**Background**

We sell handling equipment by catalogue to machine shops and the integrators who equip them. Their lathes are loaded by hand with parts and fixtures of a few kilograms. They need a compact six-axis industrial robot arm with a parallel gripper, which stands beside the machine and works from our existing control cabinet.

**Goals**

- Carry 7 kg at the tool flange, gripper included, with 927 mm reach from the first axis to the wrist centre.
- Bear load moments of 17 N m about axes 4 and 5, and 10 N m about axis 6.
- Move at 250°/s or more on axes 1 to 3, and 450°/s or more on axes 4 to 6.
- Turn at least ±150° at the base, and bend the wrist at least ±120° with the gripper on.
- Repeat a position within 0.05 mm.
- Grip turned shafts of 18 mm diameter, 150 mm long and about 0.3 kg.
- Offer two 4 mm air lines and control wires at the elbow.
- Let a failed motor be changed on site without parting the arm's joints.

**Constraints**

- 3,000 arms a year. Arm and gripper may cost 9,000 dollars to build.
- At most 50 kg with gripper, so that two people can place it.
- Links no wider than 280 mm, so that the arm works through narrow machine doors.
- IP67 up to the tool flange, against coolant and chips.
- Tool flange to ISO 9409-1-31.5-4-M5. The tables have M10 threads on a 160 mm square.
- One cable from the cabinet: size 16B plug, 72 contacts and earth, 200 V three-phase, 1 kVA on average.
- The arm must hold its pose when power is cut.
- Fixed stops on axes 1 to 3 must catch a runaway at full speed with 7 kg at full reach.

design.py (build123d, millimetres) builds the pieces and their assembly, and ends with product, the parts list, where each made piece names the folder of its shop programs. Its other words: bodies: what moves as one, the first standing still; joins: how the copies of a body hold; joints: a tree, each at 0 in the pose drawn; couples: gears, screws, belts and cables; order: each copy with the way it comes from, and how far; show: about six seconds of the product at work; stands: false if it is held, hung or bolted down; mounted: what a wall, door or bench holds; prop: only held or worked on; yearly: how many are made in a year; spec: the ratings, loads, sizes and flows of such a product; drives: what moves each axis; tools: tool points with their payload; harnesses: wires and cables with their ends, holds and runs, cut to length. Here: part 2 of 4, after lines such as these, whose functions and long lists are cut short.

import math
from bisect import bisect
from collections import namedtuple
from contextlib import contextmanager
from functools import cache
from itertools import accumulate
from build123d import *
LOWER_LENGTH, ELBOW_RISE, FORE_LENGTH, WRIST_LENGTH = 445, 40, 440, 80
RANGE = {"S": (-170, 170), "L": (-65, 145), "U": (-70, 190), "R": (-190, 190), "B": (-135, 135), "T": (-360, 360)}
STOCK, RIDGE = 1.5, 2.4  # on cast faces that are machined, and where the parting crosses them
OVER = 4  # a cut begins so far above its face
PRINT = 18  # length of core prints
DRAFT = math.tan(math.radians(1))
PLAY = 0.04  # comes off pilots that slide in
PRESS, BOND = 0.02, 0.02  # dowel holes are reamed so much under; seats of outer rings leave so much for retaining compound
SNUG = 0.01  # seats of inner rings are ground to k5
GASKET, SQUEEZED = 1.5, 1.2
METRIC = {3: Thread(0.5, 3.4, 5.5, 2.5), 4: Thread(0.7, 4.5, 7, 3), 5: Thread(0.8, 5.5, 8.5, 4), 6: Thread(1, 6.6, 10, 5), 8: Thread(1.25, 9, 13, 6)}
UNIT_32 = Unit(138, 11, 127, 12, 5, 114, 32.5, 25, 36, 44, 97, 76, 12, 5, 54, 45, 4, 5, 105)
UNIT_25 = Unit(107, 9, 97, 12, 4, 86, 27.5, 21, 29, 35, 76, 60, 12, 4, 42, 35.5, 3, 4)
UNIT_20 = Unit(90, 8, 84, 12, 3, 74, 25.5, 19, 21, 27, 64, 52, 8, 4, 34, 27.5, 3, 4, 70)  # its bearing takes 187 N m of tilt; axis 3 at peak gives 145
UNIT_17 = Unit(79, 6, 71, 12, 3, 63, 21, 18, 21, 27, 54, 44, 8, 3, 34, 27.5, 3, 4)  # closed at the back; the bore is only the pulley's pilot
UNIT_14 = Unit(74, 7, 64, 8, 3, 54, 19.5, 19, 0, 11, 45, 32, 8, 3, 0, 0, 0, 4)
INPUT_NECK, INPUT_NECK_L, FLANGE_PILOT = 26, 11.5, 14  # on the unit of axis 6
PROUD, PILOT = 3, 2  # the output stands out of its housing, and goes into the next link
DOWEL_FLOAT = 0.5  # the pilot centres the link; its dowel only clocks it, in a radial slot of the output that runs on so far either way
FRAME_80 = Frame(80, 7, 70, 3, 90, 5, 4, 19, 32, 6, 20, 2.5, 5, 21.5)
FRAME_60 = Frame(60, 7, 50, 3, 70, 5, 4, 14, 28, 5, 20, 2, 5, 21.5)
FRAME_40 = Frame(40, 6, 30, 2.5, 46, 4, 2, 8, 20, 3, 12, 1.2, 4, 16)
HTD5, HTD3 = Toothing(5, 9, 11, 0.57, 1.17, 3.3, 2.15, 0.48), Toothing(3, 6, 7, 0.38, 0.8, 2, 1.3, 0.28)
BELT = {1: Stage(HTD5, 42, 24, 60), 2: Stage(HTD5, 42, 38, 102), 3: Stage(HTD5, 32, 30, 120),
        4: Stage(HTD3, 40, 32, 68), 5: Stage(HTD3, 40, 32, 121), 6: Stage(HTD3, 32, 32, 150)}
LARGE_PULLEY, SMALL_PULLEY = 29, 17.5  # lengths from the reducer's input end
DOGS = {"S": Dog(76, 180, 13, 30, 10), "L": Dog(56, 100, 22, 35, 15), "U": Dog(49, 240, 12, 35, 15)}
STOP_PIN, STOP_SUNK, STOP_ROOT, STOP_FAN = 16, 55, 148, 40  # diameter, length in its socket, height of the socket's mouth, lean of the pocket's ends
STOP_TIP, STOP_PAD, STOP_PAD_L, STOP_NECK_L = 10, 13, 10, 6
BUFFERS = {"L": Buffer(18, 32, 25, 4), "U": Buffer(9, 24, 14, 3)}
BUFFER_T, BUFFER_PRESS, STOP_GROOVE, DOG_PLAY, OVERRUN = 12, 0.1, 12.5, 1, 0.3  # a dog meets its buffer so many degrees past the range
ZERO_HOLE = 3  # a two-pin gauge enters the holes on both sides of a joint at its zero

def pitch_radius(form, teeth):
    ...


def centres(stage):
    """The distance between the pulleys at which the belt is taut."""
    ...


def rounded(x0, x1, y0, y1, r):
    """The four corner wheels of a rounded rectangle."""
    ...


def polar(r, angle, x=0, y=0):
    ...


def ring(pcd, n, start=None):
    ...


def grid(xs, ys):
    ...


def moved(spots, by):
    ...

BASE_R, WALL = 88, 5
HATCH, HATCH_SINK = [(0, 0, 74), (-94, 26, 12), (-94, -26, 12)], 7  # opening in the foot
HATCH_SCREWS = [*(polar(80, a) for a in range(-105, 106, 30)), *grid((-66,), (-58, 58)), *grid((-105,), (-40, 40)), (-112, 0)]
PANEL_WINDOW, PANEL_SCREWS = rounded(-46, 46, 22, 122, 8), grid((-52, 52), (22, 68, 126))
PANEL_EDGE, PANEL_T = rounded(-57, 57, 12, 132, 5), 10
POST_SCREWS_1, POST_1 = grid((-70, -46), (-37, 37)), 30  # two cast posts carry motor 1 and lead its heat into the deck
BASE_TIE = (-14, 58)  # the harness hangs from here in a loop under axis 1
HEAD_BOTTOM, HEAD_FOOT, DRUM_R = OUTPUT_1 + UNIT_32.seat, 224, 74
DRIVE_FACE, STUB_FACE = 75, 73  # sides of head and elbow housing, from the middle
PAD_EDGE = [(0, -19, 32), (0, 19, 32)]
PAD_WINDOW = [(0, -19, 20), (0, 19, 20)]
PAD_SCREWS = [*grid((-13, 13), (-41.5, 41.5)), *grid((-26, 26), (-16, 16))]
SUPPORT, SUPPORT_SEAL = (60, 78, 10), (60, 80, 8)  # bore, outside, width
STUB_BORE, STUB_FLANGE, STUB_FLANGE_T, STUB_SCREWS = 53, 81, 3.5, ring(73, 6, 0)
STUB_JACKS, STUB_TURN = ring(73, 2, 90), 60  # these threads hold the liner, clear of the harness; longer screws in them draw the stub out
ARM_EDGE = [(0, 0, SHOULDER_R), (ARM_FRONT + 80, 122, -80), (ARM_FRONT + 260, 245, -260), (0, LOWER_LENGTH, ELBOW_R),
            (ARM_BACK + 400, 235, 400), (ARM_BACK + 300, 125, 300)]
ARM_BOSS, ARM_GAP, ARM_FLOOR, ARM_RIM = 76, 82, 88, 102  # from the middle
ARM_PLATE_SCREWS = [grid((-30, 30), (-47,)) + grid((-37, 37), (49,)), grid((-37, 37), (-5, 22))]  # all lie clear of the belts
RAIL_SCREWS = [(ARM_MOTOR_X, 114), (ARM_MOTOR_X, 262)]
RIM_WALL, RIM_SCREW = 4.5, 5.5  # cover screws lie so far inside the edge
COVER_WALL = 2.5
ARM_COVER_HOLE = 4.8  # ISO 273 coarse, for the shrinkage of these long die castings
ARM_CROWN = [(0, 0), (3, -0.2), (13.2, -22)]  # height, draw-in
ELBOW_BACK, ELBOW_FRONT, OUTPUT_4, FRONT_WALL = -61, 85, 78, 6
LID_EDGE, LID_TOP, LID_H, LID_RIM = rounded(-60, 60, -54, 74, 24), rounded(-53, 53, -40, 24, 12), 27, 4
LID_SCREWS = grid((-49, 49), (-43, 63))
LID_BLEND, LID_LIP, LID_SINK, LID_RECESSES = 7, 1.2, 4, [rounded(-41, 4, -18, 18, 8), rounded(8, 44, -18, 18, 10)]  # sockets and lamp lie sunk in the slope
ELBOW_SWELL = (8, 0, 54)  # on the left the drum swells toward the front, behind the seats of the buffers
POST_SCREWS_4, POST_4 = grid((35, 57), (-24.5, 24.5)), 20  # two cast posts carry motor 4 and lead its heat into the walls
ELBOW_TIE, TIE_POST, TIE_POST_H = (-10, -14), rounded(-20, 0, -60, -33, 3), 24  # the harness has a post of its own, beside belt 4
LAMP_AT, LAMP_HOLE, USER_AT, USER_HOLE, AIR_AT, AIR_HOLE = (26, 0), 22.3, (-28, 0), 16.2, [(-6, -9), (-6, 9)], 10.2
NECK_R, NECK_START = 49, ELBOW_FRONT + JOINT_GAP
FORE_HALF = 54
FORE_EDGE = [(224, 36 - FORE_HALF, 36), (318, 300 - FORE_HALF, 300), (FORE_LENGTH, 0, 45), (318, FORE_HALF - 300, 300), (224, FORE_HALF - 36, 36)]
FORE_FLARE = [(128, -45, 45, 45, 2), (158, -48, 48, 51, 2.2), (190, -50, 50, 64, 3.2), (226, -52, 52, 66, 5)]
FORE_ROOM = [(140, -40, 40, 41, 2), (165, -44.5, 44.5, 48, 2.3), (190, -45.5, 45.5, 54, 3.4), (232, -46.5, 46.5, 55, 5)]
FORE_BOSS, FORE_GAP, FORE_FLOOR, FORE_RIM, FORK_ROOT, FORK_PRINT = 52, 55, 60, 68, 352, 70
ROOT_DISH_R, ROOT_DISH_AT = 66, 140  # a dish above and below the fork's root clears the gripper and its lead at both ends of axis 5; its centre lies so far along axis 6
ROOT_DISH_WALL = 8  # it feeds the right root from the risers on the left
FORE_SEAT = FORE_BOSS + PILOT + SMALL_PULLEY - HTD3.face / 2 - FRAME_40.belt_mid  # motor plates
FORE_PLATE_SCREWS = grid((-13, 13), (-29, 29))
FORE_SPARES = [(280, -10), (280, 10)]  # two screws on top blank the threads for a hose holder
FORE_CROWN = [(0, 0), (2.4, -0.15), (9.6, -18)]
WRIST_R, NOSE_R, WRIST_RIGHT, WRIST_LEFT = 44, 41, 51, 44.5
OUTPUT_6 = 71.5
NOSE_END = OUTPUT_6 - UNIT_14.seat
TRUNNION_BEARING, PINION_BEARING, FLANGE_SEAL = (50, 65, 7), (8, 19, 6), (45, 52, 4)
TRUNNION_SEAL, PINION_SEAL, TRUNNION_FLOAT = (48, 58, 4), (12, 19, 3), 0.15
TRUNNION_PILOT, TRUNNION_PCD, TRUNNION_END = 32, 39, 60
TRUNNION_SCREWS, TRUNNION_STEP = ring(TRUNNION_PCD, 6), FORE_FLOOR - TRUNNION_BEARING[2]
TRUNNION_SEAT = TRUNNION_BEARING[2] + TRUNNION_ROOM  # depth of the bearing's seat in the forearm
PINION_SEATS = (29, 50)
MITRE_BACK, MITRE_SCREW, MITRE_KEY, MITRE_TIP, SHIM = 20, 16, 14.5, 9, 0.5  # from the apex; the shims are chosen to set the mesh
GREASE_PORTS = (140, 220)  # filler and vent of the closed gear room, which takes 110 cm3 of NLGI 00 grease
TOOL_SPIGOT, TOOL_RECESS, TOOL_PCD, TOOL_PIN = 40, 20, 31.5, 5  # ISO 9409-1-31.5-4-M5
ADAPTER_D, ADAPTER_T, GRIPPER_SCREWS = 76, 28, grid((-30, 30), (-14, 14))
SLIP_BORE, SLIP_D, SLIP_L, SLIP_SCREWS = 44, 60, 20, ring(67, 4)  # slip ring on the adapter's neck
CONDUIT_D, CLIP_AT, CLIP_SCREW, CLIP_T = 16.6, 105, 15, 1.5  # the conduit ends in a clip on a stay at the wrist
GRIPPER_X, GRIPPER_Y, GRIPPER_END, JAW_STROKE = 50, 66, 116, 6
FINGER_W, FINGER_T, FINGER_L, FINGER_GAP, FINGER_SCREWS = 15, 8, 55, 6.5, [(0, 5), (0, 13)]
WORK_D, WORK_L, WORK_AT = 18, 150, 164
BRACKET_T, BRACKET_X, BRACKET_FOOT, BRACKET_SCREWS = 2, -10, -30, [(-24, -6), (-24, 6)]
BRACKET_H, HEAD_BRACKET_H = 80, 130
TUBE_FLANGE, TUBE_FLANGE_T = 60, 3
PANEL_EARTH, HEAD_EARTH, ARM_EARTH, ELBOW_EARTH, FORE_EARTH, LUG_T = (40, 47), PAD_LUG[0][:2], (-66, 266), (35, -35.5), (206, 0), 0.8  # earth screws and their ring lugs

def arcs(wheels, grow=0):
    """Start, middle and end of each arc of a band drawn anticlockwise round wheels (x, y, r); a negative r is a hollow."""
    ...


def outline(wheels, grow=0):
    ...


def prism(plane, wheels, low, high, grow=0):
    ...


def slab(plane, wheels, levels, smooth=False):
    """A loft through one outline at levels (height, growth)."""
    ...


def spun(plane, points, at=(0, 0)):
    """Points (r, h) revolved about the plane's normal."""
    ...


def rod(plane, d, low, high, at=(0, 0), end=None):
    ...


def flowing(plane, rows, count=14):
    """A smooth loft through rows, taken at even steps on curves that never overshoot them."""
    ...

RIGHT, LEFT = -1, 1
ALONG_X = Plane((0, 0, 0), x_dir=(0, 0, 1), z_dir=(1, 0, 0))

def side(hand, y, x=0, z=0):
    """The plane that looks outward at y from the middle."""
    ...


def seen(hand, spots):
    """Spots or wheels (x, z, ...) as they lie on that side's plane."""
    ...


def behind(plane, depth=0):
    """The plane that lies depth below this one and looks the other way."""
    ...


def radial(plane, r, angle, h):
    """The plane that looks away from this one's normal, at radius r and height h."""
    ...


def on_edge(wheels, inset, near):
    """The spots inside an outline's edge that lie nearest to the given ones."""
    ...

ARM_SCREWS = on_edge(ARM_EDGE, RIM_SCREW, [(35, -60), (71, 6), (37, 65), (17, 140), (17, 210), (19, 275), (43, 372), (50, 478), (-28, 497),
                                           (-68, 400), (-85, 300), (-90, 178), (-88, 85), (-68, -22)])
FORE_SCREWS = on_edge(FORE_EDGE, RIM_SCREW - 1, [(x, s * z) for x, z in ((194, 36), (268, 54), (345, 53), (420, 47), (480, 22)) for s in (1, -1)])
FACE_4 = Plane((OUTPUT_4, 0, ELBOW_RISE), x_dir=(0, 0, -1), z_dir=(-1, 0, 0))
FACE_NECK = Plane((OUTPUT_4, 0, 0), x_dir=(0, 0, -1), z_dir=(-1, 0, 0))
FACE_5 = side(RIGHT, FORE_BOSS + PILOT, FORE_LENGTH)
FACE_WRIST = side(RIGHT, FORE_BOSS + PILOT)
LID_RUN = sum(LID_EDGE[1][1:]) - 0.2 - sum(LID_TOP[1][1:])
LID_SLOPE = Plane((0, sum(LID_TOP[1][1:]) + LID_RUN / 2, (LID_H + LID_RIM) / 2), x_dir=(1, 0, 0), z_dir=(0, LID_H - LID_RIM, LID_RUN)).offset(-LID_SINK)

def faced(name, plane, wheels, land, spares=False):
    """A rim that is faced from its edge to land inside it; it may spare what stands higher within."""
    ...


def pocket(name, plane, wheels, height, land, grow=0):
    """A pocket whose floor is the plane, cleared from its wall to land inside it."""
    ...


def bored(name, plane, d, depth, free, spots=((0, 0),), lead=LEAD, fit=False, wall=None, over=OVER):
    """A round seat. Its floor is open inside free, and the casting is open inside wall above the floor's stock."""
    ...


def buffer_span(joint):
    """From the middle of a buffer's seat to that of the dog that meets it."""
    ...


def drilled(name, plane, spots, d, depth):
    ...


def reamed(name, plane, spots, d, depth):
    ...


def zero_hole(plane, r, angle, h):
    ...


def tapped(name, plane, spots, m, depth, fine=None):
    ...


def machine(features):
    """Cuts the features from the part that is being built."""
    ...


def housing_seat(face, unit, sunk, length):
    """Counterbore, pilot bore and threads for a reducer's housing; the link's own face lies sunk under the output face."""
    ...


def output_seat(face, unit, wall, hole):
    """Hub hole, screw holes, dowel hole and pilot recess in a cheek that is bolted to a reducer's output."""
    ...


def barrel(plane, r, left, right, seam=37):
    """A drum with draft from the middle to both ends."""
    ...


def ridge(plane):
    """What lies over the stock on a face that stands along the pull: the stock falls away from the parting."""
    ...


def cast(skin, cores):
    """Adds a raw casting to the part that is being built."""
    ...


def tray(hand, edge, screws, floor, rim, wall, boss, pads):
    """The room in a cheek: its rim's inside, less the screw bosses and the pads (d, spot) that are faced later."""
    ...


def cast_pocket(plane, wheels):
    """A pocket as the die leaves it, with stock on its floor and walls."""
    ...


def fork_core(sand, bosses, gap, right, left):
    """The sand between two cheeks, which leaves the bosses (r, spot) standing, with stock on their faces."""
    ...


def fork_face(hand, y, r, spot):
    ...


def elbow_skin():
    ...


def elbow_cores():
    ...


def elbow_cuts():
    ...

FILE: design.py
def elbow_inner_cuts():
    posts = FACE_4.offset(FRONT_WALL + POST_4)
    return [pocket("seat of the motor plate", posts, [(x, y, 10.5) for x, y in ((38, -31), (58, -20), (58, 20), (26, 20), (26, -31))], OVER, 20),
            tapped("motor plate and earth threads", posts, [*POST_SCREWS_4, ELBOW_EARTH], 4, 9.5),
            tapped("bracket threads", FACE_4.offset(FRONT_WALL + TIE_POST_H), moved([(y, x) for x, y in BRACKET_SCREWS], ELBOW_TIE), 3, 7.5),
            zero_hole(side(LEFT, 0), sum(ELBOW_SWELL), 0, STUB_FACE - 4), zero_hole(FACE_4, 50, 180, 0)]


def make_elbow_housing():
    with BuildPart() as elbow:
        cast(elbow_skin(), elbow_cores())
        machine(elbow_cuts() + elbow_inner_cuts())
    return elbow.part


# ---------------------------------------------------------------- forearm

WRIST_AT, FORE_POCKET = (FORE_LENGTH, 0), rounded(-25, 25, -36, 36, 7)
ROOT_POCKET = rounded(-25, 40, -45, 45, 7)  # round motor 5 the cast pocket runs on, and cores out the fork's right root
FORE_MOTOR_X = {RIGHT: FORE_LENGTH - centres(BELT[5]), LEFT: FORE_LENGTH - centres(BELT[6])}


@cache
def fore_skin():
    half = FORE_RIM + STOCK
    with BuildPart() as skin:
        add(slab(Plane.XZ, FORE_EDGE, [(-half, 0), (0, DRAFT * half), (half, 0)]))
        add(flowing(ALONG_X, FORE_FLARE, 8))
        add(rod(ALONG_X, 2 * NECK_R, NECK_START - 3, 180, end=2 * NECK_R - 4) - ridge(FACE_NECK.offset(OUTPUT_4 - NECK_START)))
        for hand, pads in ((RIGHT, [(52, WRIST_AT)]), (LEFT, [(70, WRIST_AT), (17, FORE_EARTH)])):
            add(tray(hand, FORE_EDGE, FORE_SCREWS, FORE_FLOOR - 0.5, FORE_RIM, 3.5, 7, pads), mode=Mode.SUBTRACT)
            add(cast_pocket(side(hand, FORE_SEAT, FORE_MOTOR_X[hand]), ROOT_POCKET if hand == RIGHT else FORE_POCKET), mode=Mode.SUBTRACT)
    return skin.part


def root_dishes(grow=0):
    """The sand that leaves the two dishes in the fork's root."""
    return [Plane.XZ * Pos(*polar(ROOT_DISH_AT, end, *WRIST_AT)) * Rot(0, 0, end) * Solid.make_sphere(ROOT_DISH_R + grow) for end in RANGE["B"]]


@cache
def fore_cores():
    with BuildPart() as sand:
        add(prism(Plane.XY, rounded(FORK_ROOT, FORE_LENGTH + 90, -FORE_GAP, FORE_GAP, 18), -FORK_PRINT, FORK_PRINT))
        add(root_dishes())
        split(bisect_by=Plane.XY.offset(FORK_PRINT), keep=Keep.BOTTOM)
        split(bisect_by=Plane.XY.offset(-FORK_PRINT))
    fork = fork_core(sand.part, [(43, WRIST_AT)], FORE_GAP - 4, FORE_BOSS, WRIST_LEFT + 3)
    seat, mouth, bore = OUTPUT_4 + UNIT_20.seat - STOCK, UNIT_20.od / 2 + 1 - STOCK, UNIT_20.body / 2 - STOCK
    start = NECK_START - PRINT
    with BuildPart() as room:
        add(spun(ALONG_X, [(0, start), (mouth, start), (mouth, seat), (bore, seat), (bore, seat + 13), (39, seat + 13), (43, seat + 17), (43, 230), (0, 230)]))
        add(flowing(ALONG_X, FORE_ROOM, 6))
        add(prism(Plane.XZ, [(222, -20, 30), (335, -37, 12), (335, 37, 12), (222, 20, 30)], -FORE_SEAT + 7, FORE_SEAT - 7))
        for hand, x0, x1 in ((RIGHT, 215, FORE_MOTOR_X[RIGHT] - 31), (LEFT, FORE_MOTOR_X[LEFT] + 31, FORK_ROOT - 7)):  # the floors are thick only under the motor plates
            add(prism(side(hand, 0), rounded(x0, x1, -47, 47, 12), 0, FORE_FLOOR - 0.5 - WALL))
        add(slab(Plane.XZ, rounded(FORE_MOTOR_X[LEFT] - 45, FORE_MOTOR_X[RIGHT] + 23, -22.5, 22.5, 5), [(-FORE_RIM, -0.5), (-FORE_FLOOR, 0), (FORE_FLOOR, 0), (FORE_RIM, -0.5)]))
        add(prism(Plane.XY, [(*spot, 4.5) for spot in FORE_SPARES], FORE_HALF - 12, FORE_HALF), mode=Mode.SUBTRACT)
        add(root_dishes(ROOT_DISH_WALL), mode=Mode.SUBTRACT)
        fillet(room.faces().filter_by(GeomType.SPHERE).edges().group_by(Axis.X)[-1], 3)
    hubs = [rod(side(hand, 0), d, WRIST_LEFT, FORE_RIM, WRIST_AT, end=d - 1) for hand, d in ((RIGHT, 33), (LEFT, 51))]
    return [fork + hubs, room.part]


def fore_cuts():
    cuts = [faced("neck end", FACE_NECK.offset(OUTPUT_4 - NECK_START), [(0, 0, NECK_R)], 8), *housing_seat(FACE_NECK, UNIT_20, NECK_START - OUTPUT_4, 13)]
    for hand, x in FORE_MOTOR_X.items():
        rim, seat = side(hand, FORE_RIM), side(hand, FORE_SEAT, x)
        cuts += [faced("cover rim", rim, FORE_EDGE, 10), tapped("cover threads", rim, FORE_SCREWS, 3, 7),
                 pocket("seat of the motor plate", seat, FORE_POCKET, 10, 25), tapped("motor plate threads", seat, FORE_PLATE_SCREWS, 4, 8.5)]
    left = side(LEFT, FORE_FLOOR, FORE_LENGTH)
    return [*cuts, *output_seat(FACE_5, UNIT_17, 6, 36), bored("bearing boss", left, 71, 0, 48, lead=0),
            bored("bearing seat H7", left, TRUNNION_BEARING[1] + BOND, TRUNNION_SEAT, 48, fit=True),
            bored("seal seat H8", shoulder := left.offset(-TRUNNION_SEAT), TRUNNION_SEAL[1], TRUNNION_SEAL[2], 48, fit=True),
            bored("shoulder bore", shoulder.offset(-TRUNNION_SEAL[2]), 54, 3.5, 48, lead=0),
            bored("earth seat", floor := side(LEFT, FORE_FLOOR), 18, 0, 0, [FORE_EARTH], lead=0), tapped("earth thread", floor, [FORE_EARTH], 4, 7.5)]


SPARE_SEAT = Plane.XY.offset(FORE_HALF - 0.3)
FORE_TOP = [bored("seats of the blanking screws", SPARE_SEAT, 9, 0, 0, FORE_SPARES, lead=0), tapped("threads for a hose holder", SPARE_SEAT, FORE_SPARES, 4, 7.2)]
FORE_FORK = [fork_face(RIGHT, FORE_BOSS, 43, WRIST_AT), fork_face(LEFT, WRIST_LEFT + 3, 43, WRIST_AT)]
FORE_ZEROS = [zero_hole(ALONG_X, NECK_R, 0, OUTPUT_4 + UNIT_20.seat + 6), zero_hole(side(LEFT, 0, FORE_LENGTH), 42, -90, WRIST_LEFT + 6.5)]


def make_forearm():
    with BuildPart() as forearm:
        cast(fore_skin(), fore_cores())
        machine(fore_cuts() + FORE_TOP + FORE_FORK + FORE_ZEROS)
    return forearm.part


# ---------------------------------------------------------------- wrist body

@cache
def wrist_skin():
    with BuildPart() as skin:
        add(barrel(Plane.XZ, WRIST_R, WRIST_LEFT + STOCK, WRIST_RIGHT + STOCK, 170))
        add(rod(ALONG_X, 2 * NOSE_R, 0, NOSE_END + 3) - ridge(ALONG_X.offset(NOSE_END)))
        fillet(skin.edges(Select.NEW), 3)
    return skin.part


@cache
def wrist_cores():
    seat, mouth, bore = FORE_BOSS + PILOT - UNIT_17.seat + STOCK, UNIT_17.od / 2 + 1 - STOCK, UNIT_17.body / 2 - STOCK
    end, pilot = WRIST_RIGHT + PRINT, TRUNNION_PILOT / 2 - STOCK
    with BuildPart() as core:
        add(spun(Plane.XZ, [(0, end), (mouth - 1, end), (mouth, WRIST_RIGHT), (mouth, seat), (bore, seat), (bore, 25), (36, 25), (39.5, 21), (39.5, -33),
                            (36, -37), (pilot, -37), (pilot, -WRIST_LEFT), (pilot - 1, -end), (0, -end)]))
        add(rod(ALONG_X, UNIT_14.body - 2 * STOCK - 2, 0, NOSE_END + PRINT))
    return [core.part]


def wrist_cuts():
    left, nose = side(LEFT, WRIST_LEFT), ALONG_X.offset(NOSE_END)
    return [faced("drive side", side(RIGHT, WRIST_RIGHT), [(0, 0, WRIST_R)], 8), *housing_seat(FACE_WRIST, UNIT_17, PROUD, 12),
            faced("trunnion side", left, [(0, 0, WRIST_R)], 30), bored("trunnion pilot H7", left, TRUNNION_PILOT, 8.5, TRUNNION_PILOT - 6, fit=True),
            tapped("trunnion threads", left, TRUNNION_SCREWS, 3, 8.5), faced("nose", nose, [(0, 0, NOSE_R)], 18),
            bored("reducer pilot H7", nose, UNIT_14.body, 27, 46, fit=True), tapped("reducer threads", nose, ring(UNIT_14.pcd, UNIT_14.n), 3, 7.5)]


PORTS = [radial(Plane.XZ, WRIST_R + 1, angle, -8) for angle in GREASE_PORTS]
WRIST_HOLES = [*(tapped("grease port", port, [(0, 0)], 8, 9, 1) for port in PORTS), zero_hole(side(LEFT, 0), WRIST_R, -90, WRIST_LEFT - 4)]


def make_wrist_body():
    with BuildPart() as wrist:
        cast(wrist_skin(), wrist_cores())
        machine(wrist_cuts() + WRIST_HOLES)
    return wrist.part


# ---------------------------------------------------------------- die-cast covers: joint face on z = 0

Cover = namedtuple("Cover", "skin room holes")


def cover(skin, room, edge, screws, m, seat, hole):
    """A dished cover whose screws sit in notches, each on a boss."""
    rim, notch = outline(edge), METRIC[m].head / 2 + 0.6
    ways = [(rim.closest_points(Vector(*spot))[0] - Vector(*spot)).normalized() * 14 for spot in screws]
    slots = [[(x, y, notch), (x + way.X, y + way.Y, notch + 1.5)] for (x, y), way in zip(screws, ways)]
    with BuildPart() as outside:
        add(skin)
        add([slab(Plane.XY, slot, [(seat, 0), (seat + 30, 1.5)]) for slot in slots], mode=Mode.SUBTRACT)
    with BuildPart() as inside:
        add(room)
        add([slab(Plane.XY, slot, [(-2, 1.5), (32, 3.3)]) for slot in slots], mode=Mode.SUBTRACT)
    return Cover(outside.part, inside.part, [rod(Plane.XY, hole + 0.4, -1, seat, spot, end=hole) for spot in screws])


def dish(edge, screws, crown, m, seat, hole):
    top = crown[-1][0]
    inner = [(h * (top - COVER_WALL + 1) / top - 1, grow * 0.92 - COVER_WALL) for h, grow in crown]
    return cover(crowned(edge, crown), crowned(edge, inner), edge, screws, m, seat, hole)


def crowned(edge, crown):
    """A drafted rim that rounds over into a flat top."""
    (h0, g0), (h1, g1), (h2, g2) = crown
    faces = [Pos(0, 0, h) * Face(outline(edge, grow)) for h, grow in ((h0, g0), (h2, g2))]
    bends, wider = arcs(edge), arcs(edge, 1)
    for (x, y, r), bend, out, following in zip(edge, bends, wider, bends[1:] + bends[:1]):
        for k in (0, 2):
            point = lambda h, grow: bend[k] + (out[k] - bend[k]) * grow + Vector(0, 0, h)
            knee = point(h2, g1 + (g1 - g0) * (h2 - h1) / (h1 - h0))
            for stroke in (Edge.make_line(point(h0, g0), point(h1, g1)), Edge.make_bezier(point(h1, g1), knee, point(h2, g2))):
                angle = 2 * (bend[0] - Vector(x, y)).get_angle(bend[1] - Vector(x, y))
                faces.append(Face.extrude(stroke, following[0] - bend[2]) if k else Face.revolve(stroke, angle, Axis((x, y, 0), (0, 0, r))))
    return Solid(Shell(faces)).fix()


@cache
def arm_cover(hand):
    return dish(seen(hand, ARM_EDGE), seen(hand, ARM_SCREWS), ARM_CROWN, 4, 4, ARM_COVER_HOLE)


@cache
def fore_cover():
    return dish(FORE_EDGE, FORE_SCREWS, FORE_CROWN, 3, 3.2, METRIC[3].clear)


def between(a, b, part):
    """The level (height, wheels) that lies that part of the way from one to another."""
    mix = lambda u, v: u + (v - u) * part
    return mix(a[0], b[0]), [tuple(map(mix, p, q)) for p, q in zip(a[1], b[1])]


@cache
def elbow_cover():
    def hood(wall):
        lean = math.atan2(LID_H - LID_RIM, LID_RUN)
        top = [(x, y + wall * (1 - math.tan(lean / 2)) * (y > 0), r) for x, y, r in LID_TOP]
        rim, ridge_line = (LID_RIM - wall * math.tan(math.pi / 4 - lean / 2), grown(LID_EDGE, -0.2 - wall)), (LID_H - wall, grown(top, -wall))
        knee, crest = between(ridge_line, rim, (LID_BLEND - wall) / (LID_H - LID_RIM)), (LID_H - wall, grown(top, -LID_BLEND))
        blend = [between(between(knee, ridge_line, k / 4), between(ridge_line, crest, k / 4), k / 4) for k in range(5)]
        with BuildPart() as body:
            for levels, ruled in (([(-wall, grown(LID_EDGE, -wall)), rim, knee], True), (blend, False)):
                add(Solid.make_loft([Pos(0, 0, h) * outline(wheels) for h, wheels in levels], ruled))
            for recess in LID_RECESSES:
                sunk = slab(Plane.XY, moved(recess, tuple(LID_SLOPE.origin)), [(-5, wall), (LID_H + 2, wall + 1)])
                add(sunk.split(LID_SLOPE.offset(-wall)), mode=Mode.SUBTRACT)
            if not wall:  # the rims of the recesses are blended
                for spot in (LAMP_AT, USER_AT):
                    floor = body.faces().sort_by_distance(LID_SLOPE.from_local_coords(spot))[0]
                    sides = [face for face in body.faces() if face.distance_to(floor) < 0.01]
                    fillet([edge for side in sides for edge in side.edges() if edge.distance_to(floor) > 0.5], LID_LIP)
        return body.part
    return cover(hood(0), hood(COVER_WALL), LID_EDGE, LID_SCREWS, 4, 3.6, METRIC[4].clear)


def elbow_cover_cuts():
    return [drilled(name, LID_SLOPE, spots, d, 3.5) for name, spots, d in (("lamp", [LAMP_AT], LAMP_HOLE), ("user socket", [USER_AT], USER_HOLE), ("air", AIR_AT, AIR_HOLE))]


def shell_of(parts, cuts=()):
    with BuildPart() as shell:
        add(parts.skin)
        add(parts.room, mode=Mode.SUBTRACT)
        add(parts.holes, mode=Mode.SUBTRACT)
        machine(cuts)
    return shell.part


def make_belt_cover():
    return shell_of(arm_cover(RIGHT))


def make_cable_cover():
    return shell_of(arm_cover(LEFT))


def make_forearm_cover():
    return shell_of(fore_cover())


def make_elbow_cover():
    return shell_of(elbow_cover(), elbow_cover_cuts())


# ---------------------------------------------------------------- turned pieces: steps (d, from, to) along z

Turned = namedtuple("Turned", "outside inside cuts leads", defaults=((), ()))
BREAK, SEAL_LEAD = 0.4, 25  # chamfer of turned edges; angle of the cones (z, length) that lead a lip seal onto its track


def contour(steps, sense, leads=()):
    """The points (r, z) of an outside (1) or a bore (-1), with each edge that stands out chamfered."""
    points = []
    for k, (d, low, high) in enumerate(steps):
        for z, way, other in ((low, 1, k - 1), (high, -1, k + 1)):
            stands_out = d and (other in (-1, len(steps)) or sense * (d - steps[other][0]) > 2 * BREAK)
            along, across = next(((length, length * math.tan(math.radians(SEAL_LEAD))) for end, length in leads if end == z), (BREAK, BREAK))
            points += [(d / 2 - sense * across, z), (d / 2, z + way * along)][::way] if stands_out else [(d / 2, z)]
    return points


def turned(sizes, *grooves):
    bore = sizes.inside or [(0, sizes.outside[0][1], sizes.outside[-1][2])]
    with BuildPart() as piece:
        with BuildSketch(Plane.XZ):
            Polygon(*contour(sizes.outside, 1, sizes.leads), *contour(bore, -1)[::-1], align=None)
        revolve(axis=Axis.Z)
        machine(sizes.cuts)
        if grooves:
            add(grooves, mode=Mode.SUBTRACT)
    return piece.part


def tip_d(form, teeth):
    return round(2 * (pitch_radius(form, teeth) - form.land), 2)


def toothed(form, teeth):
    """The outline of an HTD pulley: round grooves that run into the lands by the tip radius."""
    tip, groove = tip_d(form, teeth) / 2, form.groove / 2
    root, eye = tip - form.depth + groove, tip - form.tip
    angle = math.degrees(math.acos((root ** 2 + eye ** 2 - (groove + form.tip) ** 2) / (2 * root * eye)))
    centre, land = Vector(polar(eye, angle)), Vector(polar(tip, angle))
    flank = centre + (Vector(root, 0) - centre).normalized() * form.tip
    corner = [flank, centre + (flank + land - centre * 2).normalized() * form.tip, land]
    other = [Vector(p.X, -p.Y) for p in corner[::-1]]
    tooth = [other, (other[2], (root - groove, 0), flank), corner, (land, polar(tip, 180 / teeth), polar(tip, 360 / teeth - angle))]
    return Wire([Edge.make_three_point_arc(*(Vector(p).rotate(Axis.Z, 360 * k / teeth) for p in arc)) for k in range(teeth) for arc in tooth])


def tooth_gaps(form, teeth, low, high):
    return Solid.extrude(Pos(0, 0, low) * Face(Wire.make_circle(tip_d(form, teeth) / 2 + 1), [toothed(form, teeth)]), (0, 0, high - low))


def over_teeth(stage):
    """The lathe passes over the teeth at this diameter."""
    return tip_d(stage.form, stage.driven) + 0.2


def input_pulley(unit, stage, length, wall, recess):
    teeth_from, sunk = length - stage.form.face, length - recess
    return Turned([(unit.bore - PLAY, -2, 0), (unit.hub, 0, teeth_from), (over_teeth(stage), teeth_from, length)],
                  [(unit.bore - 2 * wall, -2, sunk), *[(unit.hub, sunk, length)] * bool(recess)],
                  [drilled("screw holes", Plane.XY.offset(sunk), ring(unit.hub_pcd, 6), METRIC[unit.hub_m].clear, sunk + 0.5)])

def stop_dog(joint):
    length = DOGS[joint].sunk + DOGS[joint].out
    return Turned([(DOGS[joint].d - PLAY, 0, length)], [], [tapped("thread for the puller", Plane.XY.offset(length), [(0, 0)], 4, 6)])


KEY, KEY_L, KEY_AT, KEY_SINK, PINION_END = 2, 8, 62, 1.2, 67  # DIN 6885 A
PINION_D, PINION_HUB = PINION_BEARING[0], PINION_SEATS[1] + PINION_BEARING[2]
PINION_PULLEY_L = FORE_BOSS + PILOT + SMALL_PULLEY - PINION_HUB
CAP_L, FLANGE_L = 23, WRIST_LENGTH - OUTPUT_6
FLANGE_SCREWS, FLANGE_PIN_AT, FLANGE_SINK = ring(UNIT_14.out_pcd, UNIT_14.out_n), [(-UNIT_14.out_pcd / 2, 0)], 3.3
TOOL_SCREWS, TOOL_PIN_AT = ring(TOOL_PCD, 4), [(TOOL_PCD / 2, 0)]
END_WASHER, END_WASHER_T = 14, 2

PULLEY_32 = input_pulley(UNIT_32, BELT[1], LARGE_PULLEY, 1.5, 4)
PULLEY_25 = input_pulley(UNIT_25, BELT[3], LARGE_PULLEY, 1.5, 4)
PULLEY_17 = input_pulley(UNIT_17, BELT[4], SMALL_PULLEY, 1, 0)
PINION_PULLEY = Turned([(11.5, 0, 1), (18, 1, PINION_PULLEY_L - HTD3.face), (over_teeth(BELT[6]), PINION_PULLEY_L - HTD3.face, PINION_PULLEY_L)],
                       [(PINION_D, 0, PINION_PULLEY_L - 4), (END_WASHER + 1, PINION_PULLEY_L - 4, PINION_PULLEY_L)])
PINION_SHAFT = Turned([(PINION_D - 0.01, MITRE_TIP, MITRE_BACK + SHIM), (PINION_SEAL[0], MITRE_BACK + SHIM, PINION_SEATS[0]), (PINION_D - 0.01, PINION_SEATS[0], PINION_END)], [],
                      [tapped("end thread", Plane.XY.offset(PINION_END), [(0, 0)], 3, 8)], [(PINION_SEATS[0], 1.8)])
SPACER_L = PINION_SEATS[1] - PINION_SEATS[0] - PINION_BEARING[2]
PINION_SPACER = Turned([(11, 0, SPACER_L)], [(PINION_D + 0.1, 0, SPACER_L)])  # the end screw clamps through it, not through the balls
STUB_LEAD = 2.5
STUB_END = STUB_FACE - SUPPORT_SEAL[2] - SUPPORT[2] - STUB_LEAD - ARM_FLOOR
STUB = Turned([(SUPPORT[0] + SNUG, STUB_END, 0), (STUB_FLANGE, 0, STUB_FLANGE_T)], [(STUB_BORE, STUB_END, STUB_FLANGE_T)],
              [drilled("screw holes", Plane.XY.offset(STUB_FLANGE_T), STUB_SCREWS, METRIC[4].clear, STUB_FLANGE_T + 0.5),
               tapped("jacking threads", Plane.XY.offset(STUB_FLANGE_T), STUB_JACKS, 4, STUB_FLANGE_T + 1.5)], [(STUB_END, STUB_LEAD)])
TRUNNION_FROM = PINION_SEATS[0] - PINION_SEAL[2] - 1.5
TRUNNION = Turned([(25, TRUNNION_FROM, WRIST_LEFT - 5), (TRUNNION_PILOT - TRUNNION_FLOAT, WRIST_LEFT - 5, WRIST_LEFT),
                   (TRUNNION_SEAL[0], WRIST_LEFT, TRUNNION_STEP), (TRUNNION_BEARING[0] + SNUG, TRUNNION_STEP, TRUNNION_END)],
                  [(PINION_BEARING[1] + BOND, TRUNNION_FROM, PINION_SEATS[0] + PINION_BEARING[2]), (16, PINION_SEATS[0] + PINION_BEARING[2], PINION_SEATS[1]),
                   (PINION_BEARING[1] + BOND, PINION_SEATS[1], PINION_HUB), (30, PINION_HUB, TRUNNION_END)],
                  [drilled("screw holes", Plane.XY.offset(TRUNNION_END), TRUNNION_SCREWS, METRIC[3].clear, TRUNNION_END - WRIST_LEFT + 0.5),
                   tapped("threads for the puller", Plane.XY.offset(TRUNNION_END), ring(TRUNNION_PCD, 2, 0), 3, 6)], [(WRIST_LEFT, 3.5)])
WRIST_CAP = Turned([(2 * NOSE_R, 0, 17), (75, 17, CAP_L)],
                   [(UNIT_14.od + 0.4, 0, UNIT_14.flange - 0.5), (UNIT_14.body + 0.1, UNIT_14.flange - 0.5, 16), (48, 16, CAP_L - FLANGE_SEAL[2]),
                    (FLANGE_SEAL[1], CAP_L - FLANGE_SEAL[2], CAP_L)],
                   [drilled("screw holes", Plane.XY.offset(CAP_L), ring(UNIT_14.pcd, UNIT_14.n), METRIC[3].clear, 17),
                    bored("counterbores", Plane.XY.offset(CAP_L), 6.2, 5, 0, ring(UNIT_14.pcd, UNIT_14.n), lead=0),
                    tapped("slip ring threads", Plane.XY.offset(CAP_L), SLIP_SCREWS, 3, 8),
                    reamed("zero hole", Plane.XY.offset(CAP_L), [(33, 0)], ZERO_HOLE, 4)])
TOOL_FLANGE = Turned([(FLANGE_PILOT - PLAY, -2, 0), (FLANGE_SEAL[0], 0, 5), (TOOL_SPIGOT, 5, FLANGE_L)], [(0, -2, FLANGE_L - 6), (TOOL_RECESS, FLANGE_L - 6, FLANGE_L)],
                     [drilled("screw holes", Plane.XY.offset(FLANGE_L), FLANGE_SCREWS, METRIC[3].clear, FLANGE_L + 0.5),
                      bored("counterbores", Plane.XY.offset(FLANGE_L), 5.8, FLANGE_SINK, 0, FLANGE_SCREWS, lead=0),
                      reamed("dowel hole", Plane.XY.offset(FLANGE_L), FLANGE_PIN_AT, UNIT_14.pin - PRESS, FLANGE_L + 0.5),
                      tapped("tool threads", Plane.XY.offset(FLANGE_L), TOOL_SCREWS, 5, FLANGE_L + 2),
                      reamed("pin hole", Plane.XY.offset(FLANGE_L), TOOL_PIN_AT, TOOL_PIN, FLANGE_L + 0.5)])
ADAPTER = Turned([(TOOL_RECESS - PLAY, -4, 0), (SLIP_BORE - 0.15, 0, SLIP_L), (ADAPTER_D, SLIP_L, ADAPTER_T)], [(14, -4, ADAPTER_T)],
                 [drilled("screw holes", Plane.XY.offset(ADAPTER_T), TOOL_SCREWS, METRIC[5].clear, ADAPTER_T + 0.5),
                  bored("counterbores", Plane.XY.offset(ADAPTER_T), 9.5, 9, 0, TOOL_SCREWS, lead=0),
                  tapped("gripper threads", Plane.XY.offset(ADAPTER_T), GRIPPER_SCREWS, 4, ADAPTER_T - SLIP_L + 1.5),
                  reamed("pin hole", Plane.XY.offset(ADAPTER_T), TOOL_PIN_AT, TOOL_PIN - PRESS, ADAPTER_T + 0.5)])
STOP_PIN_L = HEAD_BOTTOM - 1 - STOP_ROOT + STOP_SUNK
STOP_PAD_AT = STOP_PIN_L - STOP_PAD_L
BASE_STOP_PIN = Turned([(STOP_PIN - PLAY, 0, STOP_PAD_AT - STOP_NECK_L), (STOP_PAD, STOP_PAD_AT - STOP_NECK_L, STOP_PAD_AT), (STOP_TIP, STOP_PAD_AT, STOP_PIN_L)], [])
WORKPIECE = Turned([(14, -0.55 * WORK_L, -58), (WORK_D, -58, 40), (23, 40, 0.45 * WORK_L)], [])


def make_large_pulley():
    return turned(PULLEY_32, tooth_gaps(HTD5, BELT[1].driven, LARGE_PULLEY - HTD5.face - 1, LARGE_PULLEY + 1))


def make_elbow_pulley():
    return turned(PULLEY_25, tooth_gaps(HTD5, BELT[3].driven, LARGE_PULLEY - HTD5.face - 1, LARGE_PULLEY + 1))


def make_wrist_pulley():
    return turned(PULLEY_17, tooth_gaps(HTD3, BELT[4].driven, SMALL_PULLEY - HTD3.face - 1, SMALL_PULLEY + 1))


def make_pinion_pulley():
    keyway = Solid.make_box(PINION_D / 2 + 1, KEY, 30, Plane((0, -KEY / 2, -1)))
    return turned(PINION_PULLEY, keyway, tooth_gaps(HTD3, BELT[6].driven, PINION_PULLEY_L - HTD3.face - 1, PINION_PULLEY_L + 1))


KEY_EDGE = [((KEY - KEY_L) / 2, 0, KEY / 2), ((KEY_L - KEY) / 2, 0, KEY / 2)]


def key_seat(z):
    return radial(Plane.XY, PINION_D / 2 - KEY_SINK, 0, z)


def make_pinion_shaft():
    return turned(PINION_SHAFT, *(prism(key_seat(z), KEY_EDGE, 0, 3) for z in (MITRE_KEY, KEY_AT)))


def make_base_stop_pin():
    return turned(BASE_STOP_PIN)


def make_head_dog():
    return turned(stop_dog("S"))


def make_shoulder_dog():
    return turned(stop_dog("L"))


def make_elbow_dog():
    return turned(stop_dog("U"))


def make_pinion_spacer():
    return turned(PINION_SPACER)


def make_hollow_stub():
    return turned(STUB)


def make_trunnion():
    return turned(TRUNNION)


def make_wrist_cap():
    return turned(WRIST_CAP)


def make_tool_flange():
    return turned(TOOL_FLANGE)


def make_gripper_adapter():
    return turned(ADAPTER)


def make_workpiece():
    return turned(WORKPIECE)


# ---------------------------------------------------------------- moulded and sawn pieces

TUBE_1, TUBE_4 = (UNIT_32, LARGE_PULLEY, 31.6, 2), (UNIT_20, SMALL_PULLEY, 18, 1.3)  # reducer, pulley, diameter, wall


def tube_parts(unit, pulley, d, wall):
    """The liner of a reducer's spinning bore; its flange is screwed to the reducer's back, and a spigot centres it there."""
    length = unit.seat + unit.depth + pulley + 3
    taper, spigot = 0.6 * DRAFT * length, unit.shaft / 2 + 0.4
    skin = spun(Plane.XY, [(0, TUBE_FLANGE_T), (TUBE_FLANGE / 2, TUBE_FLANGE_T), (TUBE_FLANGE / 2 - 0.1, 0), (spigot, 0), (spigot - 0.02, -1.1), (spigot - 0.3, -1.4),
                           (spigot - 1.3, -1.4), (spigot - 1.4, 0), (d / 2, 0), (d / 2 - taper, -length), (0, -length)])
    room = spun(Plane.XY, [(0, TUBE_FLANGE_T), (d / 2 - wall + 3, TUBE_FLANGE_T), (d / 2 - wall + 0.8, 1.2), (d / 2 - wall, -1), (d / 2 - wall - taper, -length), (0, -length)])
    return Cover(skin, room, [rod(Plane.XY, METRIC[3].clear, 0, TUBE_FLANGE_T, spot) for spot in BRACKET_SCREWS])


def make_base_cable_tube():
    return shell_of(tube_parts(*TUBE_1))


def make_forearm_cable_tube():
    return shell_of(tube_parts(*TUBE_4))


LINER_FLANGE, LINER_WALL = [wheel for spot in STUB_JACKS for wheel in ((*spot, 5), (0, 0, TUBE_FLANGE / 2))], 2


def liner_parts():
    """The liner keeps the harness off a stub's steel; both its mouths are rounded."""
    length, outer = STUB_FLANGE_T - STUB_END + 3, STUB_BORE / 2 - 0.15
    inner, taper = outer - LINER_WALL, DRAFT * length
    tube = spun(Plane.XY, [(0, 0), (outer, 0), (outer - taper, -length), (inner - taper + 1.3, -length), (inner - taper + 0.4, 0.6 - length), (inner - taper, 2 - length), (0, 2 - length)])
    room = spun(Plane.XY, [(0, TUBE_FLANGE_T), (inner + 3, TUBE_FLANGE_T), (inner + 1.5, 2.3), (inner + 0.5, 1), (inner, -1), (inner - taper, 2 - length), (0, 2 - length)])
    return Cover(tube + slab(Plane.XY, LINER_FLANGE, [(0, -0.1), (TUBE_FLANGE_T, 0)]), room, [rod(Plane.XY, METRIC[4].clear, 0, TUBE_FLANGE_T, spot) for spot in STUB_JACKS])


def make_stub_liner():
    return shell_of(liner_parts())


STOP_PAD_BORE = STOP_TIP + 0.1


def make_stop_pad():
    with BuildPart() as pad:
        with BuildSketch():
            Circle(STOP_PAD / 2)
            Circle(STOP_PAD_BORE / 2, mode=Mode.SUBTRACT)
        extrude(amount=STOP_PAD_L)
    return pad.part


def buffer_outline(joint):
    """A strut from its seat at the origin to the dog on the x axis; two ears hold it in the seat."""
    width, _, seat, ear = BUFFERS[joint]
    with BuildSketch() as shape:
        Rectangle(2 * seat, width)
        Rectangle(ear, 2 * seat, align=(Align.MIN, Align.CENTER))
        Circle((seat + BUFFER_PRESS) / 2, mode=Mode.INTERSECT)
        Rectangle(buffer_span(joint) - 0.7 * DOGS[joint].d / 2, width, align=(Align.MIN, Align.CENTER))
        with Locations((buffer_span(joint), 0)):
            Circle(DOGS[joint].d / 2, mode=Mode.SUBTRACT)
    return shape.sketch


def stop_buffer(joint):
    with BuildPart() as buffer:
        extrude(buffer_outline(joint), amount=BUFFER_T)
        roots = grid((0, BUFFERS[joint].ear), (-BUFFERS[joint].width / 2, BUFFERS[joint].width / 2))
        fillet([buffer.edges().sort_by_distance((*root, BUFFER_T / 2))[0] for root in roots], 1.5)
    return buffer.part


def make_shoulder_buffer():
    return stop_buffer("L")


def make_elbow_buffer():
    return stop_buffer("U")


FINGER_FROM = GRIPPER_END + 2
FINGER_CUTS = [bored("seat of the work", Plane.YZ.offset(FINGER_W / 2), WORK_D, FINGER_W + 0.5, 12, [(-FINGER_GAP, WORK_AT - FINGER_FROM)], lead=0),
               tapped("threads", Plane.XZ, FINGER_SCREWS, 3, FINGER_T + 1.2)]


def make_finger():
    with BuildPart() as finger:
        Box(FINGER_W, FINGER_T, FINGER_L, align=(Align.CENTER, Align.MIN, Align.MIN))
        machine(FINGER_CUTS)
    return finger.part


# ---------------------------------------------------------------- flat pieces: underside on z = 0

Flat = namedtuple("Flat", "edge windows t cuts", defaults=((),))


def holes(spots, d):
    return [[(x, y, d / 2)] for x, y in spots]


def slots(spots, m, angle=0):
    """Slots along the angle, in which a motor plate slides to tighten its belt."""
    return [[(*polar(end, angle, *spot), METRIC[m].clear / 2) for end in (-2, 2)] for spot in spots]


def grown(wheels, by):
    return [(x, y, r + by) for x, y, r in wheels]


def motor_screws(frame):
    return ring(frame.pcd, frame.n, 45)


def motor_plate(frame, edge, windows, *cuts):
    top = Plane.XY.offset(frame.plate)
    return Flat(edge, [[(0, 0, frame.pilot / 2 + 0.15)], *windows], frame.plate,
                [tapped("motor threads", top, motor_screws(frame), frame.m, frame.plate + 2), *(tapped("bracket threads", top, spots, 3, frame.plate + 1.2) for spots in cuts)])


SPAN_1, SPAN_4 = centres(BELT[1]), centres(BELT[4])
PLATE_1 = motor_plate(FRAME_60, [(SPAN_1 - 43, -37, 7), (SPAN_1 - 8, 32, 7), (SPAN_1 - 8, 41, 7), (SPAN_1 - 72, 37, 7), (-26, 26, 7), (-26, -26, 7), (SPAN_1 - 72, -37, 7)],
                      slots([(SPAN_1 + x, y) for x, y in POST_SCREWS_1], 5), [(SPAN_1 + BASE_TIE[0] + y, BASE_TIE[1] + x) for x, y in BRACKET_SCREWS])
PLATE_2 = motor_plate(FRAME_80, [(52, -36.8, 5.2), (44, -28.5, -3), (44, 28.5, -3), (52, 36.8, 5.2), (-48, 35, 7), (-48, -35, 7)],
                      slots([(v, u) for u, v in ARM_PLATE_SCREWS[0]], 4))
PLATE_3 = motor_plate(FRAME_60, [(24, -35, 7), (24, 35, 7), (-9, 37, 5), (-17.1, 33.5, -3), (-26, 25.4, 5), (-26, -25.4, 5), (-17.1, -33.5, -3), (-9, -37, 5)],
                      slots([(v, u) for u, v in ARM_PLATE_SCREWS[1]], 4))
# The plate of motor 4 ends with the motor, so that the driven pulley and both runs of the belt lie open to the elbow's cover
PLATE_4 = motor_plate(FRAME_40, [(23.2, 16, 6), (-23.2, 16, 6), (-23.2, -11, 6), (-16, -17, 6), (16, -17, 6), (23.2, -11, 6)],
                      slots([(y, SPAN_4 - x) for x, y in POST_SCREWS_4], 4, 90))
PLATE_FORE = motor_plate(FRAME_40, rounded(-22.5, 22.5, -35, 35, 7), slots(FORE_PLATE_SCREWS, 4))

SOCKET_AT, SOCKET_CUTOUT, SOCKET_SCREWS = (0, 97), (82, 35), grid((-51.5, 51.5), (-16, 16))  # size 16B bulkhead housing
PANEL_USER, PANEL_AIR = (28, 60), [(14, 34), (33, 34)]
BATTERY_AT, BATTERY_SCREWS = (-19, 69), [(-21, 0), (21, 0)]
BOARD_AT, BOARD_SIZE, BOARD_T, BOARD_SCREWS, BOARD_LIFT = (-20, 42), (46, 32), 1.6, [(-18.5, 0), (18.5, 0)], 5


PLATE_OUT, PLATE_IN = Plane.XY.offset(PANEL_T), behind(Plane.XY)
CONNECTOR_PLATE = Flat(PANEL_EDGE, [moved(rounded(-SOCKET_CUTOUT[0] / 2, SOCKET_CUTOUT[0] / 2, -SOCKET_CUTOUT[1] / 2, SOCKET_CUTOUT[1] / 2, 2), SOCKET_AT)], PANEL_T,
                       [drilled("screw holes", PLATE_OUT, PANEL_SCREWS, METRIC[4].clear, PANEL_T + 0.5),
                        tapped("user socket", PLATE_OUT, [PANEL_USER], 16, PANEL_T + 3, 1.5), tapped("air unions", PLATE_OUT, PANEL_AIR, 10, PANEL_T + 2, 1),
                        tapped("blind socket threads", PLATE_OUT, moved(SOCKET_SCREWS, SOCKET_AT), 4, 6.2),
                        tapped("blind earth thread", PLATE_IN, seen(LEFT, [PANEL_EARTH]), 4, 6.3),
                        tapped("blind board and battery threads", PLATE_IN, seen(LEFT, moved(BATTERY_SCREWS, BATTERY_AT) + moved(BOARD_SCREWS, BOARD_AT)), 3, 6)])
BOTTOM_PLATE = Flat(grown(HATCH, 11), holes(HATCH_SCREWS, METRIC[4].clear), 3)
HEAD_COVER = Flat(PAD_EDGE, holes(PAD_SCREWS, METRIC[4].clear), 3)
CABLE_RAIL = Flat([(*spot, 6) for spot in seen(LEFT, RAIL_SCREWS)], holes(seen(LEFT, RAIL_SCREWS), METRIC[4].clear), 3)
CONDUIT_STAY = Flat([(*polar(36, 40), 5.6), (16, 52, -10), (11, CLIP_AT - 12, -5), (CLIP_SCREW, CLIP_AT, 6), (0, CLIP_AT, 6), (-16, 52, -10), (*polar(36, 140), 5.6), (0, 0, -SLIP_D / 2 - 0.2)],
                    holes(SLIP_SCREWS[:2], METRIC[3].clear), 2.5, [tapped("clip thread", Plane.XY.offset(2.5), [(CLIP_SCREW, CLIP_AT)], 4, 4)])


def thrust_ring(unit):
    """One hard washer for all screws of a reducer's output; it spreads their load on the casting"""
    r, land = unit.out_pcd / 2, 1.5 * unit.out_m - 0.5
    return Flat([(0, 0, r + land)], [*holes(ring(unit.out_pcd, unit.out_n), METRIC[unit.out_m].clear), [(r, 0, unit.pin / 2 + 0.25)], [(0, 0, r - land)]], 2 if unit.out_m > 3 else 1)


def gasket(edge, window, screws, m):
    return Flat(edge, [window, *holes(screws, METRIC[m].clear)], GASKET)


def arm_window():
    """Between the two screws beside the knee's hollow the gasket is no wider than the rim, to clear belt 2"""
    shoulder, _, *others = grown(ARM_EDGE, -RIM_SCREW - RIM_WALL)
    low, high = ((*spot, -RIM_WALL) for spot in ARM_SCREWS[2:4])
    start, end = ((*spot, 3) for spot in on_edge(ARM_EDGE, RIM_WALL + 3.2, [(28, 72), (10, 130)]))
    return [shoulder, low, start, grown(ARM_EDGE, -RIM_WALL)[1], end, high, *others]


ARM_GASKET = gasket(ARM_EDGE, arm_window(), ARM_SCREWS, 4)
FORE_GASKET = gasket(FORE_EDGE, grown(FORE_EDGE, -8.5), FORE_SCREWS, 3)
LID_GASKET = gasket(LID_EDGE, rounded(-54, 54, -48, 68, 30), LID_SCREWS, 4)
PAD_GASKET = gasket(PAD_EDGE, PAD_WINDOW, PAD_SCREWS, 4)
PANEL_GASKET = gasket(PANEL_EDGE, PANEL_WINDOW, PANEL_SCREWS, 4)
HATCH_GASKET = gasket(grown(HATCH, 11), HATCH, HATCH_SCREWS, 4)


def flat(sizes):
    with BuildPart() as plate:
        with BuildSketch():
            add(Face(outline(sizes.edge)))
            add([Face(outline(window)) for window in sizes.windows], mode=Mode.SUBTRACT)
        extrude(amount=sizes.t)
        machine(sizes.cuts)
    return plate.part


def make_base_motor_plate():
    return flat(PLATE_1)


def make_shoulder_motor_plate():
    return flat(PLATE_2)


def make_arm_motor_plate():
    return flat(PLATE_3)


def make_elbow_motor_plate():
    return flat(PLATE_4)


def make_wrist_motor_plate():
    return flat(PLATE_FORE)


def make_connector_plate():
    return flat(CONNECTOR_PLATE)


def make_bottom_plate():
    return flat(BOTTOM_PLATE)


def make_head_cover():
    return flat(HEAD_COVER)


def make_cable_rail():
    return flat(CABLE_RAIL)


def make_conduit_stay():
    return flat(CONDUIT_STAY)


def make_thrust_ring_32():
    return flat(thrust_ring(UNIT_32))


def make_thrust_ring_25():
    return flat(thrust_ring(UNIT_25))


def make_thrust_ring_20():
    return flat(thrust_ring(UNIT_20))


def make_thrust_ring_17():
    return flat(thrust_ring(UNIT_17))


def make_arm_gasket():
    return flat(ARM_GASKET)


def make_forearm_gasket():
    return flat(FORE_GASKET)


def make_elbow_gasket():
    return flat(LID_GASKET)


def make_head_gasket():
    return flat(PAD_GASKET)


def make_connector_gasket():
    return flat(PANEL_GASKET)


def make_bottom_gasket():
    return flat(HATCH_GASKET)


BRACKET_W, BRACKET_WAIST = 20, (10, 20, 6)  # the tie lies in the waist: its width, and its ends under the tip


def cable_bracket(height):
    inner = BRACKET_X - BRACKET_T
    with BuildPart() as bracket:
        with BuildSketch(Plane.XZ) as angle:
            Polygon((BRACKET_FOOT, 0), (BRACKET_X, 0), (BRACKET_X, height), (inner, height), (inner, BRACKET_T), (BRACKET_FOOT, BRACKET_T), align=None)
            fillet(angle.vertices().sort_by_distance((BRACKET_X, 0, 0))[0], 2 * BRACKET_T)
            fillet(angle.vertices().sort_by_distance((inner, BRACKET_T, 0))[0], BRACKET_T)
        extrude(amount=BRACKET_W / 2, both=True)
        width, low, high = BRACKET_WAIST
        with BuildSketch(Plane.YZ):
            with Locations(*((s * BRACKET_W / 2, height - (low + high) / 2) for s in (1, -1))):
                RectangleRounded(BRACKET_W - width, low - high, 2)
        extrude(amount=inner - 1, mode=Mode.SUBTRACT)
        with Locations(*BRACKET_SCREWS):
            Hole(METRIC[3].clear / 2)
    return bracket.part


def make_cable_bracket():
    return cable_bracket(BRACKET_H)


def make_head_bracket():
    return cable_bracket(HEAD_BRACKET_H)


def make_battery_board():
    with BuildPart() as board:
        with BuildSketch():
            Rectangle(*BOARD_SIZE)
            with Locations(*BOARD_SCREWS):
                Circle(1.6, mode=Mode.SUBTRACT)
        extrude(amount=BOARD_T)
    return board.part


# ---------------------------------------------------------------- bought pieces

UP, DOWN = (Align.CENTER, Align.CENTER, Align.MIN), (Align.CENTER, Align.CENTER, Align.MAX)


def revolved(points, *less):
    with BuildPart() as piece:
        with BuildSketch(Plane.XZ):
            Polygon(*points, align=None)
        revolve(axis=Axis.Z)
        if less:
            add(less, mode=Mode.SUBTRACT)
    return piece.part


def hexagon(across, low, high):
    return Solid.extrude(Face(Wire.make_polygon([(x, y, low) for x, y in ring(across / math.cos(math.pi / 6), 6)])), (0, 0, high - low))


def female(spots, m, start, end):
    return [{"male": False, "d": m, "pitch": METRIC[m].pitch, "from": [x, y, start], "to": [x, y, end]} for x, y in spots]


def thread(male, d, pitch, start, end):
    return {"male": male, "d": d, "pitch": pitch, "from": [0, 0, start], "to": [0, 0, end]}


def thread_holes(threads):
    return [Solid.make_cylinder(t["d"] / 2, math.dist(t["from"], t["to"]), Plane(t["from"], z_dir=Vector(t["to"]) - Vector(t["from"]))) for t in threads]


def back_threads(unit):
    back = -unit.seat - unit.depth
    return female(BRACKET_SCREWS * (unit in (UNIT_32, UNIT_20)), 3, back, back + 7)


def output_threads(unit):
    return female(ring(unit.out_pcd, unit.out_n), unit.out_m, 0, -2 * unit.out_m - 2)


def input_threads(unit):
    return female(ring(unit.hub_pcd, 6), unit.hub_m, 0, -8.5) if unit.bore else []


def make_reducer_housing(unit):
    back, top, hole, race, r = -unit.seat - unit.depth, unit.flange - unit.seat, unit.shaft / 2 + 0.45, unit.out / 2 + 0.45, unit.body / 2
    rear = {UNIT_17: [(hole, back + 1.6), (0, back + 1.6), (0, back)],
            UNIT_14: [(hole, back - INPUT_NECK_L), (INPUT_NECK / 2, back - INPUT_NECK_L), (INPUT_NECK / 2, back)]}.get(unit, [(hole, back)])
    nose, shoulder = (unit.track or unit.body) / 2, [(r, -PROUD - 6.5), (unit.track / 2, -PROUD - 6.5)] * bool(unit.track)
    return revolved([*rear, (r - 0.8, back), (r - 0.01, back + 0.8), (r - 0.01, -unit.seat), (unit.od / 2, -unit.seat), (unit.od / 2, top),
                     (r, top), *shoulder, (nose, -PROUD - 1.2), (nose - 0.7, -PROUD), (race, -PROUD), (race, 2 - unit.seat), (hole, 2 - unit.seat)],
                    *(rod(Plane.XY, unit.m + 0.5, -unit.seat, top, spot) for spot in ring(unit.pcd, unit.n)), *thread_holes(back_threads(unit)))


def make_reducer_output(unit):
    low, r, hole = 2.3 - unit.seat, unit.out / 2 - 0.01, unit.shaft / 2 + 0.45
    mouth, sunk = (unit.hub / 2 + 0.45, -9.9) if unit.bore else (FLANGE_PILOT / 2, -3)
    dowel_slot = [(unit.out_pcd / 2 + end, 0, unit.pin / 2) for end in (-DOWEL_FLOAT, DOWEL_FLOAT)]
    return revolved([(hole, low), (r, low), (r, -0.6), (r - 0.6, 0), (mouth, 0), (mouth, sunk), (hole, sunk)],
                    *thread_holes(output_threads(unit)), prism(Plane.XY, dowel_slot, -7, 0))


def make_reducer_input(unit):
    if not unit.bore:  # a keyed shaft with a shoulder for the mitre gear
        tip, shoulder = MITRE_TIP - OUTPUT_6, MITRE_BACK + SHIM - OUTPUT_6
        return revolved([(0, tip), (PINION_D / 2, tip), (PINION_D / 2, shoulder), (unit.shaft / 2, shoulder), (unit.shaft / 2, -4), (0, -4)],
                        prism(key_seat(MITRE_KEY - OUTPUT_6), KEY_EDGE, 0, 3))
    low = 2 - unit.seat - unit.depth
    inside = [(unit.bore / 2, -3), (0, -3), (0, low)] if unit is UNIT_17 else [(unit.bore / 2, low)]
    return revolved([*inside, (unit.shaft / 2, low), (unit.shaft / 2, -9.5), (unit.hub / 2, -9.5), (unit.hub / 2, 0), (unit.bore / 2, 0)], *thread_holes(input_threads(unit)))


ENCODER_L, BRAKE_L = 28, 26
SOCKETS = {"Mini-Fit 2x3": (14.2, 18.6, 10), "Micro-Fit 2x3": (10.3, 12.6, 7.3), "JST GH 7": (10.4, 6.6, 4.6)}


def motor_sockets(frame, length):
    """Kind and mouth of the power and the encoder socket."""
    kinds = ("Mini-Fit 2x3" if frame is FRAME_80 else "Micro-Fit 2x3", "JST GH 7")
    return [(kind, (x, 0.3 * frame.side, ENCODER_L - 6 - length)) for kind, x in zip(kinds, (-8, 8))]


def make_motor_case(frame, length):
    with BuildPart() as case:
        with BuildSketch():
            RectangleRounded(frame.side, frame.side, 3)
        extrude(amount=ENCODER_L - length)
        with BuildSketch(Plane.XY.offset(-frame.flange)):  # flutes for the screws
            with Locations(*ring(frame.pcd + 6, 4)):
                RectangleRounded(METRIC[frame.m].head + 6.5, METRIC[frame.m].head + 6.5, 4)
        extrude(amount=-length, mode=Mode.SUBTRACT)
        with BuildSketch(Plane.XY.offset(ENCODER_L + BRAKE_L - length)):  # joint between stator and brake
            Rectangle(frame.side + 2, frame.side + 2)
            Rectangle(frame.side - 1.2, frame.side - 1.2, mode=Mode.SUBTRACT)
        extrude(amount=1, mode=Mode.SUBTRACT)
        with BuildSketch(Plane.XY.offset(-length)):  # encoder cap
            with Locations((0, -0.09 * frame.side)):
                RectangleRounded(0.72 * frame.side + 4, 0.78 * frame.side, 3)
            with Locations(*ring(frame.pcd + 6, 4)):
                RectangleRounded(METRIC[frame.m].head + 6.5, METRIC[frame.m].head + 6.5, 4, mode=Mode.SUBTRACT)
        extrude(amount=ENCODER_L)
        for kind, mouth in motor_sockets(frame, length):
            with Locations(mouth):
                Box(*SOCKETS[kind], mode=Mode.SUBTRACT)
        Cylinder(frame.pilot / 2, frame.pilot_h, align=UP)
        add(spun(Plane.XY, [(r + 0.3 * bool(r), z + up) for r, z, up in rotor_outline(frame, length)]), mode=Mode.SUBTRACT)
        with Locations(*motor_screws(frame)):
            Cylinder(METRIC[frame.m].clear / 2, frame.flange, align=DOWN, mode=Mode.SUBTRACT)
    return case.part


def rotor_outline(frame, length):
    """Points (r, z) of shaft and magnets, each with the way that the case stands off along z."""
    shaft, drum, end = frame.shaft / 2, frame.side / 4, ENCODER_L + BRAKE_L + 5 - length
    return [(0, frame.shaft_l, 0), (shaft, frame.shaft_l, 0), (shaft, -14, 0.3), (drum, -14, 0.3), (drum, end, -0.3), (shaft, end, -0.3),
            (shaft, ENCODER_L - length + 2, -0.3), (0, ENCODER_L - length + 2, -0.3)]


def make_motor_rotor(frame, length):
    with BuildPart() as rotor:
        add(spun(Plane.XY, [(r, z) for r, z, _ in rotor_outline(frame, length)]))
        with Locations((0, (frame.shaft - frame.key) / 2 + frame.key_proud, 7)):
            Box(frame.key, frame.key, frame.key_l, align=UP)
    return rotor.part


def set_screws_of(frame):
    """Thread, height, tip radius and angle of the two screws in a motor pulley's hub: one bears on the shaft and one on the key."""
    m, z = (3, 8.2) if frame is FRAME_40 else (4, 10.5)
    return [(m, z, frame.shaft / 2, 0), (m, z, frame.shaft / 2 + frame.key_proud, 90)]


def radial_thread(m, r0, r1, z, angle=0):
    return [{"male": False, "d": m, "pitch": METRIC[m].pitch, "from": [*polar(r0, angle), z], "to": [*polar(r1, angle), z]}]
